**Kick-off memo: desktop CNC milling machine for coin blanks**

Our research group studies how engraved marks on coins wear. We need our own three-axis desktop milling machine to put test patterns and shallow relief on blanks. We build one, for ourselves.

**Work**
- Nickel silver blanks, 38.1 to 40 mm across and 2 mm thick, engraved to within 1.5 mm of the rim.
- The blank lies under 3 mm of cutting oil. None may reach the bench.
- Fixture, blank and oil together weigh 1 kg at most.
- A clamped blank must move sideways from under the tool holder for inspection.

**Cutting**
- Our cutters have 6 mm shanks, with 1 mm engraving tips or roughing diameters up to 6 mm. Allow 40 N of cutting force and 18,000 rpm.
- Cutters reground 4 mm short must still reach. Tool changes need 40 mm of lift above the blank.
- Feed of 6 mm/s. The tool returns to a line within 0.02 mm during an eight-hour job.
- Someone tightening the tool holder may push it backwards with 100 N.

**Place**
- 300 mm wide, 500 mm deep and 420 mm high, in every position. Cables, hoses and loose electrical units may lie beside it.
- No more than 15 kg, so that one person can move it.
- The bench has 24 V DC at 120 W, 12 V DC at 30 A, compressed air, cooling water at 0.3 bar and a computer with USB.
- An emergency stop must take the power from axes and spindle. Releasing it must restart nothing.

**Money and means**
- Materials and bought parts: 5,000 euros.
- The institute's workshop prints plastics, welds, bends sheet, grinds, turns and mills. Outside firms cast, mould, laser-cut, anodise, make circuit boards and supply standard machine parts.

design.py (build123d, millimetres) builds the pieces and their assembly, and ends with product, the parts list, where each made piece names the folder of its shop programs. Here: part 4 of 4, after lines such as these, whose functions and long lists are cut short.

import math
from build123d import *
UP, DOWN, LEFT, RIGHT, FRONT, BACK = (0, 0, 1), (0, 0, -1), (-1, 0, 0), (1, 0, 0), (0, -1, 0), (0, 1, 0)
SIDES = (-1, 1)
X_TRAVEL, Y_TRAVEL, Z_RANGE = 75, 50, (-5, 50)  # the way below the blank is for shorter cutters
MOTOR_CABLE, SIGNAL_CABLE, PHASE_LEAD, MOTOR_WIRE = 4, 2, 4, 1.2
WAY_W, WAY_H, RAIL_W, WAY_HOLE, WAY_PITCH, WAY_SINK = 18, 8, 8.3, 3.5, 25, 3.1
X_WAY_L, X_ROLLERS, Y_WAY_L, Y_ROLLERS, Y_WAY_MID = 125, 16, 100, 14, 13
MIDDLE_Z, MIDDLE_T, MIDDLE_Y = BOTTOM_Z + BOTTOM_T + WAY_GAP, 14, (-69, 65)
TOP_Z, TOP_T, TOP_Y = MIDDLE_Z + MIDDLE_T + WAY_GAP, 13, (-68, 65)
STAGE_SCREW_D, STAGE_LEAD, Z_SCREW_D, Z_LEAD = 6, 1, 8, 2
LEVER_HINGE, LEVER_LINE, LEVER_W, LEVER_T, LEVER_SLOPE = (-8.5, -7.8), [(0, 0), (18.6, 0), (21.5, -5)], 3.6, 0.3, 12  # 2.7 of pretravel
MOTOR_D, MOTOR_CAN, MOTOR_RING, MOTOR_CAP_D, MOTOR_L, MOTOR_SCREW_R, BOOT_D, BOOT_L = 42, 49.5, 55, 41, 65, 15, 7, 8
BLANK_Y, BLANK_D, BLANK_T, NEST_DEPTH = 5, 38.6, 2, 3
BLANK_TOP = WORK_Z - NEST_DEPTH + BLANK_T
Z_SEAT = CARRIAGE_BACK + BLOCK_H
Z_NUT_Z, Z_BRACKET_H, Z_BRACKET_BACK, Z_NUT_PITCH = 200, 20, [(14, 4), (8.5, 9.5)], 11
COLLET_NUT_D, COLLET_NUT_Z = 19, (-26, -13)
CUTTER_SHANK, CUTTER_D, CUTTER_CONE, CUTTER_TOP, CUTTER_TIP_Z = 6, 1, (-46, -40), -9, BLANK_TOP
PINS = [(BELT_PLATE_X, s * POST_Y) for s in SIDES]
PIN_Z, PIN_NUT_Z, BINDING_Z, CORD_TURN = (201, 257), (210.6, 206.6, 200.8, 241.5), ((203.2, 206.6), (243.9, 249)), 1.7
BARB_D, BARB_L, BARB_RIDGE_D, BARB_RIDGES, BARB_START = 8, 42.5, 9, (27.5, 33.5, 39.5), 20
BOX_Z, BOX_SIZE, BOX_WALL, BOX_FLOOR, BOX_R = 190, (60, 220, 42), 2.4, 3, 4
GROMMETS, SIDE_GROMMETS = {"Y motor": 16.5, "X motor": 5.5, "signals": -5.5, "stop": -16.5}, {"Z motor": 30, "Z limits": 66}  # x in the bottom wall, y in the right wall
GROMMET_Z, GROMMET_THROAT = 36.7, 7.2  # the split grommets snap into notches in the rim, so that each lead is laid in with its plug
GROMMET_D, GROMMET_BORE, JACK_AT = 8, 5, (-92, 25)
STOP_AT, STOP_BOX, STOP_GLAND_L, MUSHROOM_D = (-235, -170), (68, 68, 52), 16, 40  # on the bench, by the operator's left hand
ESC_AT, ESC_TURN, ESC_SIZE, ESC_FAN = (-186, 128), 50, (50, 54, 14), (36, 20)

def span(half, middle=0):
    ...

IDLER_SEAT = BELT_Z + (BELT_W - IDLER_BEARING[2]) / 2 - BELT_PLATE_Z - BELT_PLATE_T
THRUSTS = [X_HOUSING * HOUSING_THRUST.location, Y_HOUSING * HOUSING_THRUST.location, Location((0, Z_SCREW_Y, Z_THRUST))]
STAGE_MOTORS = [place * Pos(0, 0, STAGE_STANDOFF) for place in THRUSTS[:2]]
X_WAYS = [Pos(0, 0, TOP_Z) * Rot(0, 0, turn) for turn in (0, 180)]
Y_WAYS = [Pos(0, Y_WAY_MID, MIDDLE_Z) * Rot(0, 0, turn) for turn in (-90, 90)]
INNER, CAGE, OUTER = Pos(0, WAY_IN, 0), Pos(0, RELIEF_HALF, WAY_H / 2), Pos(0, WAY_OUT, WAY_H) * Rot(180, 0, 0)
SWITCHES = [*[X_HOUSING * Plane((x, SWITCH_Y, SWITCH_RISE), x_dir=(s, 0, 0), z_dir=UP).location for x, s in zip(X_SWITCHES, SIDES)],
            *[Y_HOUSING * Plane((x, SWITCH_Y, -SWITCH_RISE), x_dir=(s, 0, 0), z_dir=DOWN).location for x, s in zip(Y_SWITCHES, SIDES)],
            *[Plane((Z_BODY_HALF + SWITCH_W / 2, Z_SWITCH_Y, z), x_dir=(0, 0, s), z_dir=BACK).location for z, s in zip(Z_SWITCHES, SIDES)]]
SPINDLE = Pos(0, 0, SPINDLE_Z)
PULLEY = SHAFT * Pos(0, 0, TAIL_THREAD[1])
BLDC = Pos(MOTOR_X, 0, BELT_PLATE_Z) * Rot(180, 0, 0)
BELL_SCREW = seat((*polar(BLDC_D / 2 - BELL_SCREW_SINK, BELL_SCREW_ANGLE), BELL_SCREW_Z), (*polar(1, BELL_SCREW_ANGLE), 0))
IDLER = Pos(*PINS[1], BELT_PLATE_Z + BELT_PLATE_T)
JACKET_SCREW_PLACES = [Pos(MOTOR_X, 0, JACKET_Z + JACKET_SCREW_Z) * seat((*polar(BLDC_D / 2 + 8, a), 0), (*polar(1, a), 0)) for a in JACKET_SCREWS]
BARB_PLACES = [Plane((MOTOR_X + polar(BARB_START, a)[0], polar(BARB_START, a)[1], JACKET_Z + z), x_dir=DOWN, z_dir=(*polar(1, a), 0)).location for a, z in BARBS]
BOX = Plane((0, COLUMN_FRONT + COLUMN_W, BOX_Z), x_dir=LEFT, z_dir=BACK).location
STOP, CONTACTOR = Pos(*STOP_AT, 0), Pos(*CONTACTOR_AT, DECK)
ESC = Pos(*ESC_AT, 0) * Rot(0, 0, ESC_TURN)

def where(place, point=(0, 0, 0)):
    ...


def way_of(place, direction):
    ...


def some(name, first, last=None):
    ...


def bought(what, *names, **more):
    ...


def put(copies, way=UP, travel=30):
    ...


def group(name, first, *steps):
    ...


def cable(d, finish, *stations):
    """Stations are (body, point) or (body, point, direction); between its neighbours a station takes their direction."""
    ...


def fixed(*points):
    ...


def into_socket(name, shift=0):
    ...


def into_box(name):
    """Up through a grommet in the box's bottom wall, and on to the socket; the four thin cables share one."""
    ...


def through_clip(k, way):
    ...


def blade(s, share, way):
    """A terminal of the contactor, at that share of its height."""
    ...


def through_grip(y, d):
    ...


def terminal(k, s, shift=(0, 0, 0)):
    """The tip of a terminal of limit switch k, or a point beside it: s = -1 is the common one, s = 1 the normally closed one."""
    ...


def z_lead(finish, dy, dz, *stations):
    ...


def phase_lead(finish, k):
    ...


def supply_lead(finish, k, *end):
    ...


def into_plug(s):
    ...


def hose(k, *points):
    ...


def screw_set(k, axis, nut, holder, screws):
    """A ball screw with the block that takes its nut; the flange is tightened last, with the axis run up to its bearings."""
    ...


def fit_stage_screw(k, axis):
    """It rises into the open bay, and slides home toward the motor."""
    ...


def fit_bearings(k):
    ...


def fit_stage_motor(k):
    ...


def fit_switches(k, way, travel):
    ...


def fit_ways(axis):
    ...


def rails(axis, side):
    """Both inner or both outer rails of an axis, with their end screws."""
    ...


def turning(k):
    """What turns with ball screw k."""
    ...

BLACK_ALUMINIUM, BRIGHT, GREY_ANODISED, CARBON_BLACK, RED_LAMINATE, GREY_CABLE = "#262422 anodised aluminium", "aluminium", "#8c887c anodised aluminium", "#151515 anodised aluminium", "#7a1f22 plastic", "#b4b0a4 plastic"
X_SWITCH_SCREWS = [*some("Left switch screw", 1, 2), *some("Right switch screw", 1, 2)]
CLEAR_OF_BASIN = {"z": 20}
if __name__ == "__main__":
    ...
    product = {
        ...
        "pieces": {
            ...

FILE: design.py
            **bought("plug XT60, 12 V 30 A", "Supply plug", material="PA6", finish="black plastic"),
        },
        "bodies": {
            "frame": ["Base plate-1"],
            "y slide": ["Middle plate-1", "X housing-1", "Y housing-1", "Housing plug-1", "Housing bush-1", *rails("Y", "outer"), *some("Y outer screw", 1, 8), *some("Y preload screw", 1, 3),
                        *some("Wing screw", 1, 4), *rails("X", "inner"), *some("X inner screw", 1, 10), *some("Housing screw", 1, 3), *some("Housing dowel", 1, 2), *some("Port screw", 1, 2),
                        *some("Limit switch", 1, 4), *X_SWITCH_SCREWS, *some("Y switch screw", 1, 4), *some("Switch nut", 1, 8), *some("Screw bearing outer", 1, 4), *some("Bearing cap", 1, 2), *some("Cap screw", 1, 4),
                        *some("Stage motor", 1, 2), *some("Stage motor flange", 1, 2), *some("Stage motor cap", 1, 2), *some("Motor cap screw", 1, 4), *some("Flange screw", 1, 8),
                        *some("Cable clip", 1, 2), *some("Clip screw", 1, 2)],
            "x slide": ["Top plate-1", "X nut holder-1", "Stage nut-1", "Basin-1", "Basin stop-1", "Fixture plate-1", "Coin blank-1", "Toe clamp-1", "Putty-1", *some("Nut screw", 1, 2), *some("X holder screw", 1, 2),
                        *rails("X", "outer"), *some("X outer screw", 1, 10), *some("X preload screw", 1, 4), *some("Basin screw", 1, 2), *some("Fixture screw", 1, 4), *some("Toe screw", 1, 2), *some("Toe insert", 1, 2)],
            **{f"{axis.lower()} cage {k}": [f"{axis} roller cage-{k}"] for axis in "XY" for k in (1, 2)},
            "z slide": ["Z carriage-1", "Nut bracket-1", "Z nut-1", "Z dog-1", "Lower Z plate-1", "Upper Z plate-1", "Spindle clamp-1", "Head bracket-1", "Bracket foot bolt-1", "Bracket bolt-1", "Clamp washer-1", "Clamp screw-1",
                        "Spindle housing-1", "Nose bearing outer-1", "Top bearing outer-1", "Preload spring-1", "Lower belt plate-1", "Upper belt plate-1", "Belt guard-1", "Spindle motor-1", "Spindle motor bell-1", "Water jacket-1", "Belt-1",
                        *some("Z block", 1, 4), *some("Block screw", 1, 16), *some("Z nut screw", 1, 2), *some("Nut bracket screw", 1, 2), *some("Lower plate screw", 1, 4), *some("Upper plate screw", 1, 4), *some("Head screw", 1, 2),
                        *some("Bracket washer", 1, 2), *some("Belt plate screw", 1, 4), *some("Spindle motor screw", 1, 2), *some("Spacer post", 1, 6), *some("Post nut", 1, 6), *some("Post screw", 1, 6),
                        *some("Threaded pin", 1, 2), *some("Pin nut", 1, 8), *some("Dome nut", 1, 2), *some("Lower binding", 1, 2), *some("Upper binding", 1, 2), *some("Jacket seal", 1, 2),
                        *some("Hose barb", 1, 2), *some("Barb seal", 1, 2), *some("Hose end", 1, 2), *some("Hose tie", 1, 4), *some("Jacket screw", 1, 2), *some("Head dowel", 1, 2),
                        "Bell screw-1", "Idler sleeve-1", "Idler inner-1", "Idler washer-1", "Idler nut-1"],
            "x screw": ["X screw-1", "Stage rotor-1", *turning(0)],
            "y screw": ["Y screw-1", "Stage rotor-2", *turning(1)],
            "z screw": ["Z screw-1", "Z rotor-1", *turning(2)],
            "spindle": ["Spindle shaft-1", "Nose shield-1", "Nose bearing inner-1", "Bearing spacer-1", "Top bearing inner-1", "Spindle nut-1", "Collet-1", "Collet nut-1", "Cutter-1", "Spindle pulley-1", *some("Spindle pulley screw", 1, 2)],
            "spindle rotor": ["Spindle rotor-1", "Motor pulley-1", "Motor pulley screw-1", "Balance screw-1"],
            "idler": ["Idler outer-1"],
            **{f"lever {k}": [f"Switch lever-{k}"] for k in range(1, 7)},
        },
        # Medium thread-locker goes on the lock nuts, the spindle and idler nuts, all set screws, the ways' end screws, the toe inserts, the barbs, and the screws of bearing caps and spindle motor.
        "joins": [
            ["Housing plug-1", "X housing-1", "press"], ["Housing bush-1", "X housing-1", "press"], ["Z dog-1", "Z carriage-1", "press"], ["Putty-1", "Fixture plate-1", "glue"],
            ["Spindle housing-1", "Spindle clamp-1", "clamp"], ["Cutter-1", "Collet-1", "clamp"],  # the collet is closed by its nut and taper, not by a cross screw
            ["Nose bearing inner-1", "Spindle shaft-1", "press"], ["Nose bearing outer-1", "Spindle housing-1", "press"],
            *[[f"{name} dowel-{k}", seat_in, "press"] for name, seat_in in (("Stage", "Base plate-1"), ("Column", "Base plate-1"), ("Housing", "Middle plate-1"), ("Head", "Spindle clamp-1")) for k in (1, 2)],
            *[[f"Hose end-{k}", f"Hose barb-{k}", "press"] for k in (1, 2)], *[[f"Hose tie-{k}", f"Hose end-{(k + 1) // 2}", "clamp"] for k in range(1, 5)],
            *[[f"{name} binding-{k}", f"Threaded pin-{k}", "tie"] for name in ("Lower", "Upper") for k in (1, 2)],
            *[[f"Grommet-{k}", "Control box-1", "snap"] for k in range(1, 7)],
        ],
        "joints": [
            {"name": "y", "type": "slide", "on": "frame", "moves": "y slide", "at": [0, Y_WAY_MID, MIDDLE_Z + WAY_H / 2], "axis": BACK, "range": span(Y_TRAVEL / 2), "after": CLEAR_OF_BASIN},
            {"name": "x", "type": "slide", "on": "y slide", "moves": "x slide", "at": [0, 0, TOP_Z + WAY_H / 2], "axis": RIGHT, "range": span(X_TRAVEL / 2), "after": CLEAR_OF_BASIN},
            {"name": "z", "type": "slide", "on": "frame", "moves": "z slide", "at": [0, Z_SEAT, Z_NUT_Z], "axis": UP, "range": Z_RANGE},
            *[{"name": f"{axis} cage {k}", "type": "slide", "on": on, "moves": f"{axis} cage {k}", "at": where(place * CAGE), "axis": way, "range": span(travel / 4)}
              for axis, on, places, way, travel in (("y", "frame", Y_WAYS, BACK, Y_TRAVEL), ("x", "y slide", X_WAYS, RIGHT, X_TRAVEL)) for k, place in enumerate(places, 1)],
            {"name": "spindle", "type": "hinge", "on": "z slide", "moves": "spindle", "at": where(SPINDLE), "axis": DOWN},
            {"name": "x screw", "type": "hinge", "on": "y slide", "moves": "x screw", "at": where(THRUSTS[0]), "axis": RIGHT},
            {"name": "y screw", "type": "hinge", "on": "y slide", "moves": "y screw", "at": where(THRUSTS[1]), "axis": BACK},
            {"name": "z screw", "type": "hinge", "on": "frame", "moves": "z screw", "at": where(THRUSTS[2]), "axis": UP},
            {"name": "spindle rotor", "type": "hinge", "on": "z slide", "moves": "spindle rotor", "at": where(BLDC), "axis": DOWN},
            {"name": "idler", "type": "hinge", "on": "z slide", "moves": "idler", "at": where(IDLER, (0, 0, IDLER_SEAT)), "axis": DOWN},
            *[{"name": f"lever {k}", "type": "hinge", "on": "y slide" if k < 5 else "frame", "moves": f"lever {k}", "at": where(place, (LEVER_HINGE[0], 0, LEVER_HINGE[1])),
               "axis": way_of(place, FRONT), "range": [0, LEVER_SLOPE]} for k, place in enumerate(SWITCHES, 1)],
        ],
        "couples": [
            {"follows": "x screw", "drive": "x", "ratio": -360 / STAGE_LEAD, "between": ["X screw-1", "Stage nut-1"], "unit": True},
            {"follows": "y screw", "drive": "y", "ratio": 360 / STAGE_LEAD, "between": ["Y screw-1", "Stage nut-2"], "unit": True},
            {"follows": "z screw", "drive": "z", "ratio": -360 / Z_LEAD, "between": ["Z screw-1", "Z nut-1"], "unit": True},
            *[{"follows": f"{axis.lower()} cage {k}", "drive": axis.lower(), "ratio": 0.5, "between": [f"{axis} roller cage-{k}", f"{axis} outer rail-{k}"], "unit": True} for axis in "XY" for k in (1, 2)],
            {"follows": "spindle rotor", "drive": "spindle", "between": ["Motor pulley-1", "Spindle pulley-1"], "belt": "Belt-1"},
            {"follows": "idler", "drive": "spindle", "between": ["Idler outer-1", "Spindle pulley-1"], "belt": "Belt-1", "crossed": True},
        ],
        "followers": [{"joint": f"lever {k}", "between": [f"Switch lever-{k}", dog], "toward": -1} for k, dog in enumerate(["X nut holder-1"] * 2 + ["Y nut holder-1"] * 2 + ["Z dog-1"] * 2, 1)],

        "drives": [
            {"joint": "x", "by": ["Stage motor-1", "Stage rotor-1"], "rated": 110, "peak": 170, "speed": 7},
            {"joint": "y", "by": ["Stage motor-2", "Stage rotor-2"], "rated": 110, "peak": 170, "speed": 7},
            {"joint": "z", "by": ["Z motor-1", "Z rotor-1"], "rated": 280, "peak": 420, "speed": 10},
            {"joint": "spindle", "by": ["Spindle motor-1", "Spindle rotor-1"], "rated": 0.12, "peak": 0.2, "speed": 18000 * 6},
        ],
        "tools": [{"on": "Fixture plate-1", "at": [0, BLANK_Y, BLANK_TOP], "payload_kg": 1}, {"on": "Cutter-1", "at": [0, 0, CUTTER_TIP_Z], "payload_kg": 0.05}],
        "beside": ["Stop box-1", "Stop button-1", "Speed controller-1", "Supply plug-1", *some("Hose coupling", 1, 2)],
        # 24 V 5 A: outside supply, power jack, J1, fuse F1 (3.15 A), diode D2 against a reversed plug. Behind fuse F2 (0.5 A) it feeds the converter U1 and both contacts of the stop button (J10).
        # 24 V switched, 2.1 A: contact of relay K1, then transistor Q1, which comes on after it and ramps the drivers' capacitors at 1 A. It feeds A2, A3, A4 (A4988 with heat sinks, 2 A peak).
        # 9 V 0.5 A: U1. It feeds the controller A1 (USB to the computer), whose 5 V 0.1 A feeds the drivers' logic and the limit loops.
        # 12 V 30 A: outside supply with its own fuse, supply plug, contactor in the red lead, speed controller with its fan. The contactor's coil takes 83 mA from J2, behind fuse F3 (0.2 A).
        # X motor 1.2 A: A3, J6, grey cable. Y motor 1.2 A: A2, J7, grey cable. Z motor 1.5 A: A4, J8, four loose wires.
        # Spindle motor 25 A: speed controller, three phase leads; its pulses come from A1 on J3.
        # Limit switches, two in series for each axis and normally closed: X on J4, Y on J5, Z on J9. A link joins their commons;
        # the two-core cable drops one core at each switch, and is drawn whole up to the farther one
        # The stop button's first contact drops K1 and, through R9, aborts the program, so nothing restarts on release. Its second contact drops the contactor and turns Q1 off.
        # A1 reads K1's contact through R15, and so finds a weld. Supply, stop, contactor, pulse, motors and limits each have a kind of socket of their own.
        # There are no brakes or encoders: with the power off the head turns the Z screw with 7 N mm, and the motor's detent holds 15.
        "cables": [
            cable(MOTOR_CABLE, GREY_CABLE, ("y slide", where(STAGE_MOTORS[0], (-MOTOR_CAP_D / 2 - BOOT_L, 0, (MOTOR_RING + MOTOR_L) / 2)), FRONT), ("y slide", (136, -145, 46)),
                  *fixed((170, -165, 15), (188, -148, 2), (160, -120, 2), (115, -87, 2), (30, -92, 2), (-110, -92, 2), (-146, -64, 2), (-172, -16, 2), (-224, 90, 2), (-246, 150, 2), (-205, 190, 2), (-156, 178, 14), (-128, 171, 22)),
                  *through_grip(0, MOTOR_CABLE), *fixed((-45, 184, 25), (-16, 206, 34)), *into_box("X motor")),
            cable(MOTOR_CABLE, GREY_CABLE, ("y slide", where(STAGE_MOTORS[1], (-MOTOR_CAP_D / 2 - BOOT_L, 0, (MOTOR_RING + MOTOR_L) / 2)), LEFT), ("y slide", (-140, -132, 40)),
                  *fixed((-180, -118, 9), (-250, -90, 2), (-300, 20, 2), (-295, 150, 2), (-225, 205, 7), (-165, 178, 24), (-125, 165, 24)),
                  *through_grip(-4.3, MOTOR_CABLE), *fixed((-46, 176, 30), (-30, 202, 48)), *into_box("Y motor")),
            cable(MOTOR_WIRE, "black plastic", ("y slide", terminal(0, -1), RIGHT), ("y slide", terminal(1, -1), RIGHT)),
            cable(SIGNAL_CABLE, "black plastic", *[("y slide", p) for p in (terminal(0, 1), terminal(0, 1, (9, 3.5, 0)), terminal(1, 1, (-9, 3.5, 0)), terminal(1, 1, (0, 2, 0)))],
                  ("y slide", (19, -107.8, 57), DOWN), ("y slide", (19, -107.8, 46), DOWN), *through_clip(0, RIGHT), ("y slide", (50, -102, 33)),
                  *fixed((46, -90, 20), (20, -86, 8), (-25, -84, 4), (-120, -84, 3), (-138, -66, 6), (-135, 20, 1), (-134.5, 125, 1), (-135, 155, 12), (-122, 173, 21)),
                  *through_grip(5.4, SIGNAL_CABLE), *fixed((-47, 190, 23), (-14, 201, 34)), *into_box("X limits")),
            cable(MOTOR_WIRE, "black plastic", ("y slide", terminal(2, -1), BACK), ("y slide", terminal(3, -1), BACK)),
            cable(SIGNAL_CABLE, "black plastic", *[("y slide", p) for p in (terminal(3, 1), terminal(3, 1, (0, 9, -3.5)), terminal(2, 1, (0, -9, -3.5)), terminal(2, 1, (0, 0, -1.5)))], *through_clip(1, BACK),
                  *fixed((-108, 82, 38), (-112, 104, 66), (-122, 136, 70), (-134, 160, 44), (-120, 173, 24)),  # a free loop of 185, for a reach of 140
                  *through_grip(3.2, SIGNAL_CABLE), *fixed((-42, 187, 24), (-10, 204, 30), (6, 216, 48)), *into_box("Y limits")),
            cable(MOTOR_WIRE, "black plastic", ("frame", terminal(4, -1), UP), ("frame", terminal(5, -1), UP)),
            cable(SIGNAL_CABLE, "black plastic", *fixed(terminal(4, 1), terminal(4, 1, (0, 3.5, 9)), terminal(5, 1, (0, 3, -9)), terminal(5, 1, (0, 1.8, 0)), (45, 135, 262), (45, 190, 256)),
                  *[("frame", where(BOX, (-BOX_SIZE[0] / 2 + k, SIDE_GROMMETS["Z limits"], GROMMET_Z)), LEFT) for k in (-5, 6)], *into_socket("Z limits")),
            z_lead("#c0281e plastic", 0.8, 0.8, (21, 118, 337), (38, 124, 340), (54, 128, 332), (50, 150, 305), (47, 210, 240)),
            z_lead("#1e8a6a plastic", 0.8, -0.8, (19.5, 119.5, 339), (34, 126, 346), (46, 128, 336), (41, 150, 305), (44, 208, 240)),
            z_lead("black plastic", -0.8, -0.8, (18, 121, 337), (30, 128, 333), (44, 135, 320), (44, 155, 298), (47, 207, 236)),
            z_lead("black plastic", -0.8, 0.8, (-18, 121, 345), (-36, 128, 336), (-40, 136, 326), (-15, 160, 320), (30, 175, 320), (48, 200, 280), (50, 212, 238)),
            phase_lead("#1e46b4 plastic", -1), phase_lead("#d8b020 plastic", 0), phase_lead("#e0601c plastic", 1),
            supply_lead("#c0281e plastic", 0, *fixed((-16, 289, 10), (0, 287, 26)), blade(-1, 1 / 3, FRONT)), cable(PHASE_LEAD, "#c0281e plastic", blade(1, 1 / 3, BACK), *fixed((16, 292, 17)), into_plug(1)),
            supply_lead("black plastic", 1, *fixed((-6, 294, 2)), into_plug(-1)),
            cable(SIGNAL_CABLE, "black plastic", ("frame", where(ESC, (ESC_SIZE[0] / 2, 12, 7)), way_of(ESC, RIGHT)), *fixed((-160, 180, 36), (-120, 200, 50), (-77, 200, 59), (-45, 206, 62), (-22, 228, 54), (-2, 230, 56)), *into_box("spindle")),
            cable(SIGNAL_CABLE, "black plastic", blade(-1, 3 / 4, BACK), *fixed((6, 280, 49), (8, 268, 58), (7, 236, 55)), *into_box("contactor")),
            cable(MOTOR_WIRE, "black plastic", blade(1, 3 / 4, BACK), *fixed((13, 278, 44), (6, 280, 49))),
            *[cable(SIGNAL_CABLE, finish, ("frame", where(BOX, (BOX_SIZE[0] / 2 - 13, JACK_AT[0] - s * 2, JACK_AT[1])), RIGHT), ("frame", where(BOX, (7 - s * 3, -84, 28)), UP), *into_socket("24 V", -s * 2.5))
              for s, finish in zip(SIDES, ("#c0281e plastic", "black plastic"))],
            cable(MOTOR_CABLE, "black plastic", ("frame", where(STOP, (0, STOP_BOX[1] / 2, STOP_BOX[2] / 4)), BACK), ("frame", where(STOP, (0, STOP_BOX[1] / 2 + STOP_GLAND_L, STOP_BOX[2] / 4)), BACK),
                  *fixed((-262, -96, 7), (-318, 20, 2), (-314, 160, 2), (-262, 228, 2), (-200, 250, 2), (-150, 287, 2), (-64, 290, 2), (-30, 284, 16), (-14, 260, 46), (8, 242, 62)), *into_box("stop")),
            cable(CORD_TURN, "#dcc83c plastic", *[("z slide", (x + 2.4, y, sum(BINDING_Z[1]) / 2)) for x, y in PINS]),
            hose(0, (-166, 0, 182), (-204, 0, 162), (-265, 10, 118), (-330, 35, 50)),
            hose(1, (-140, -57, 169), (-180, -52, 171), (-240, -15, 171), (-238, 66, 174), (-204, 130, 184), (-172, 190, 186), (-173, 220, 145), (-182, 228, 70)),
        ],
        "order": [
            screw_set(0, "X", "Stage nut-1", "X nut holder-1", some("Nut screw", 1, 2)), screw_set(1, "Y", "Stage nut-2", "Y nut holder-1", some("Nut screw", 3, 4)),
            screw_set(2, "Z", "Z nut-1", "Nut bracket-1", some("Z nut screw", 1, 2)),
            group("X housing", "X housing-1", *fit_switches(0, DOWN, 35), put(X_SWITCH_SCREWS, FRONT, 12), {"put": some("Switch nut", 1, 4), "path": [[0, 4, 0], [0, 0, -25]]},
                  put(["Housing plug-1", "Housing bush-1", *some("Port screw", 1, 2)], FRONT, 10), put("Cable clip-1", DOWN), put("Clip screw-1", DOWN)),
            group("middle plate", "Y housing-1", fit_stage_screw(1, "Y"), *fit_bearings(1), *fit_switches(1, DOWN, 25), put(some("Y switch screw", 1, 4), LEFT, 20), put(some("Switch nut", 5, 8), RIGHT, 40),
                  put("Cable clip-2", DOWN), put("Clip screw-2", DOWN), put("Middle plate-1"), put(some("Wing screw", 1, 4)), put(some("Housing dowel", 1, 2), FRONT)),
            group("stage", "Bottom plate-1", *fit_ways("Y"), put(some("Y inner screw", 1, 8)), put("@middle plate", UP, 45), put(some("Y outer screw", 1, 8)), put(some("Y preload screw", 1, 3), RIGHT),
                  put(some("Y holder screw", 1, 2), DOWN), *fit_ways("X"), put(some("X inner screw", 1, 10)), put("Top plate-1"),
                  put(some("X outer screw", 1, 10)), put(some("X preload screw", 1, 4), BACK), put("@X housing", FRONT, 50),
                  {"put": some("Housing screw", 1, 3), "path": [[0, -12, 0], [0, 0, -25]]}, fit_stage_screw(0, "X"), *fit_bearings(0), put(some("X holder screw", 1, 2), DOWN),
                  *fit_stage_motor(0), *fit_stage_motor(1)),
            group("Z body", "Z body-1", put(some("Z rail", 1, 2), FRONT), put(some("Z rail screw", 1, 12), FRONT), *fit_switches(2, RIGHT, 15), put(some("Z switch screw", 1, 4), RIGHT, 15),
                  put("@Z screw set", DOWN, 160), *fit_bearings(2), put("Z stop-1", FRONT)),
            group("Z carriage", "Z carriage-1", put("Z dog-1", BACK)),
            group("Z motor", "Z motor plate-1", put(["Z motor-1", "Z motor bell-1", "Z motor end-1", "Z rotor-1"], UP, 35), put(some("Z motor screw", 1, 4), DOWN)),
            group("head", "Spindle clamp-1", put(some("Head dowel", 1, 2), BACK), put("Lower Z plate-1", BACK), put(some("Head screw", 1, 2), BACK), put("Head bracket-1"), {"put": ["Bracket washer-1"], "from": UP, "travel": 45},
                  put("Bracket foot bolt-1", UP, 60), put("Clamp washer-1", LEFT), put("Clamp screw-1", LEFT, 55)),
            group("spindle shaft", "Spindle shaft-1", put("Nose shield-1", UP, 85)),
            # The nose bearing is pressed into the housing by its outer ring; the spacer then backs its inner ring while the shaft is pressed in. No force passes through the balls.
            group("spindle", "Spindle housing-1", put(["Nose bearing inner-1", "Nose bearing outer-1"], DOWN), put("Bearing spacer-1", UP, 55), put("@spindle shaft", DOWN, 85),
                  put("Preload spring-1"), put(["Top bearing inner-1", "Top bearing outer-1"]), put("Spindle nut-1"), put("Collet-1", DOWN), put("Collet nut-1", DOWN), put("Cutter-1", DOWN)),
            *[group(f"barb {k}", f"Hose barb-{k}", put(f"Barb seal-{k}", way_of(place, DOWN), 10)) for k, place in enumerate(BARB_PLACES, 1)],
            group("jacket", "Water jacket-1", {"put": some("Jacket seal", 1, 2), "in_place": "opened"},  # folded into their glands
                  *[step for k, place in enumerate(BARB_PLACES, 1) for step in (put(f"@barb {k}", way_of(place, UP)), put(f"Hose end-{k}", way_of(place, UP), 40))],
                  {"put": some("Hose tie", 1, 4), "in_place": "tied"}),
            group("motor frame", "Lower belt plate-1", put(some("Spacer post", 1, 6)), put(some("Post nut", 1, 6), DOWN), put(some("Threaded pin", 1, 2), UP, 20), put(some("Pin nut", 1, 2), DOWN),
                  put(some("Pin nut", 3, 4), DOWN), {"put": some("Lower binding", 1, 2), "in_place": "wound"}, put(some("Pin nut", 5, 6), DOWN),
                  put("Idler sleeve-1", UP, 45), put(["Idler inner-1", "Idler outer-1"], UP, 40), put("Idler washer-1"), put("Idler nut-1"),
                  put(["Spindle motor-1", "Spindle motor bell-1", "Spindle rotor-1"], DOWN), put("Bell screw-1", way_of(BLDC * BELL_SCREW, UP), 10), put(some("Spindle motor screw", 1, 2)),
                  put("@jacket", DOWN, 75), *[put(f"Jacket screw-{k}", way_of(place, UP), 12) for k, place in enumerate(JACKET_SCREW_PLACES, 1)],
                  put("Motor pulley-1"), put("Motor pulley screw-1", BACK, 10), put("Balance screw-1", FRONT, 10)),
            group("control box", "Control box-1", put("Control board-1", BACK, 45), put(some("Board screw", 1, 6), BACK, 45), put(some("Grommet", 1, 6), BACK, 15)),
            {"put": ["Base plate-1"]}, put([*some("Stage dowel", 1, 2), *some("Column dowel", 1, 2)]), put("Base sheet-1"), put(some("Sheet screw", 1, 2)), put("Contactor-1"), put("Contactor screw-1"), put("Second toe-1"), put("Second toe screw-1"),
            put(some("Stage riser", 1, 2)), put("@stage", UP, 40), put(some("Stage bolt", 1, 4), DOWN, 45),
            put("Basin stop-1"), put("Basin-1", UP, 40), put(some("Basin screw", 1, 2), UP, 45), put(some("Toe insert", 1, 2)), put("Fixture plate-1"), put(some("Fixture screw", 1, 4)),
            {"put": ["Coin blank-1"], "path": [[0, -2, 0], [0, 0, 30]]}, put("Toe clamp-1"), put(some("Toe screw", 1, 2)), put("Putty-1"),
            put("Column-1"), put(some("Column bolt", 1, 4), DOWN, 45), put([f"Slot nut-{k}" for k in (1, 3, 5, 7)], UP, 235), put([f"Slot nut-{k}" for k in (2, 4, 6, 8)], UP, 70),
            put("@Z body", FRONT, 40), put(some("Z body bolt", 1, 4), FRONT, 45), put(["Z block-1", "Z block-3"], UP, 160), put(["Z block-2", "Z block-4"], UP, 110),
            put("@Z carriage", FRONT, 45), put(some("Block screw", 1, 16), FRONT), put(some("Nut bracket screw", 1, 2), FRONT),
            put("@Z motor"), put(some("Motor plate screw", 1, 4), UP, 55), put(some("Coupling screw", 5, 6), FRONT),
            put("@head", FRONT, 40), put(some("Lower plate screw", 1, 4), FRONT), put("Bracket washer-2", FRONT, 45), put("Bracket bolt-1", FRONT, 50),
            put("Upper Z plate-1", FRONT), put(some("Upper plate screw", 1, 4), FRONT),
            put("@spindle", UP, 115), put("@motor frame", UP, 100), put(some("Belt plate screw", 1, 4)), put("Spindle pulley-1"),
            *[put(f"Spindle pulley screw-{k}", way_of(PULLEY, (0, s, 0))) for k, s in enumerate(SIDES, 1)], {"put": ["Belt-1"], "in_place": "wound"},  # the endless belt is looped over the pulleys
            put("Upper belt plate-1"), put("Belt guard-1", UP, 50), put(some("Post screw", 1, 6)), put(some("Pin nut", 7, 8)), {"put": some("Upper binding", 1, 2), "in_place": "wound"}, put(some("Dome nut", 1, 2)),
            put("@control box", BACK), put(some("Box washer", 1, 4), BACK, 45), put(some("Box bolt", 1, 4), BACK, 55), put("Power jack-1", LEFT, 20), {"put": ["Jack nut-1"], "path": [[12, 0, 0], [0, 35, 0]]},
            {"put": ["Cable stop-1", "Bundle stop-1", *some("Wire stop", 1, 2)], "in_place": "tied"}, put("Control lid-1", BACK), put(some("Lid screw", 1, 4), BACK), put("Cable grip-1"), put(some("Grip screw", 1, 2)),
            put(["Speed controller-1", "Supply plug-1", *some("Hose coupling", 1, 2)]), put(["Stop box-1", "Stop button-1"]),
        ],
        "show": [
            {"move": {"z": 45}, "seconds": 0.8},
            {"move": {"x": 35, "y": -22}, "seconds": 0.8},
            {"move": {"x": -35, "y": 22, "spindle": 360}, "seconds": 1.1},
            {"move": {"x": -8, "y": 0, "z": 8, "spindle": 900}, "seconds": 0.8},
            {"move": {"z": 0, "spindle": 1440}, "seconds": 0.5},
            {"move": {"x": 0, "y": 6, "spindle": 1980}, "seconds": 0.5, "steady": True},
            {"move": {"x": 8, "y": 0, "spindle": 2520}, "seconds": 0.5, "steady": True},
            {"move": {"x": 0, "y": -10, "spindle": 3060}, "seconds": 0.5, "steady": True},
            {"move": {"x": -8, "y": 0, "spindle": 3600}, "seconds": 0.5, "steady": True},
            {"move": {"x": 0, "z": 25, "spindle": 3960}, "seconds": 0.7},
        ],
        "spec": {
            "grams": 10500,
            "volts": 24, "watts": 120,
            "mates": [["Z motor plate-1", "NEMA 17"]],
            "loads": [{"on": "Cutter-1", "newtons": 100, "way": BACK, "at": where(SPINDLE, (0, 0, COLLET_NUT_Z[0]))}],
            "flows": [{"of": "water", "bar": 0.3, "in": where(BARB_PLACES[1], (0, 0, BARB_L - 2)), "out": where(BARB_PLACES[0], (0, 0, BARB_L - 2)), "bore": 3}],
        },
    }
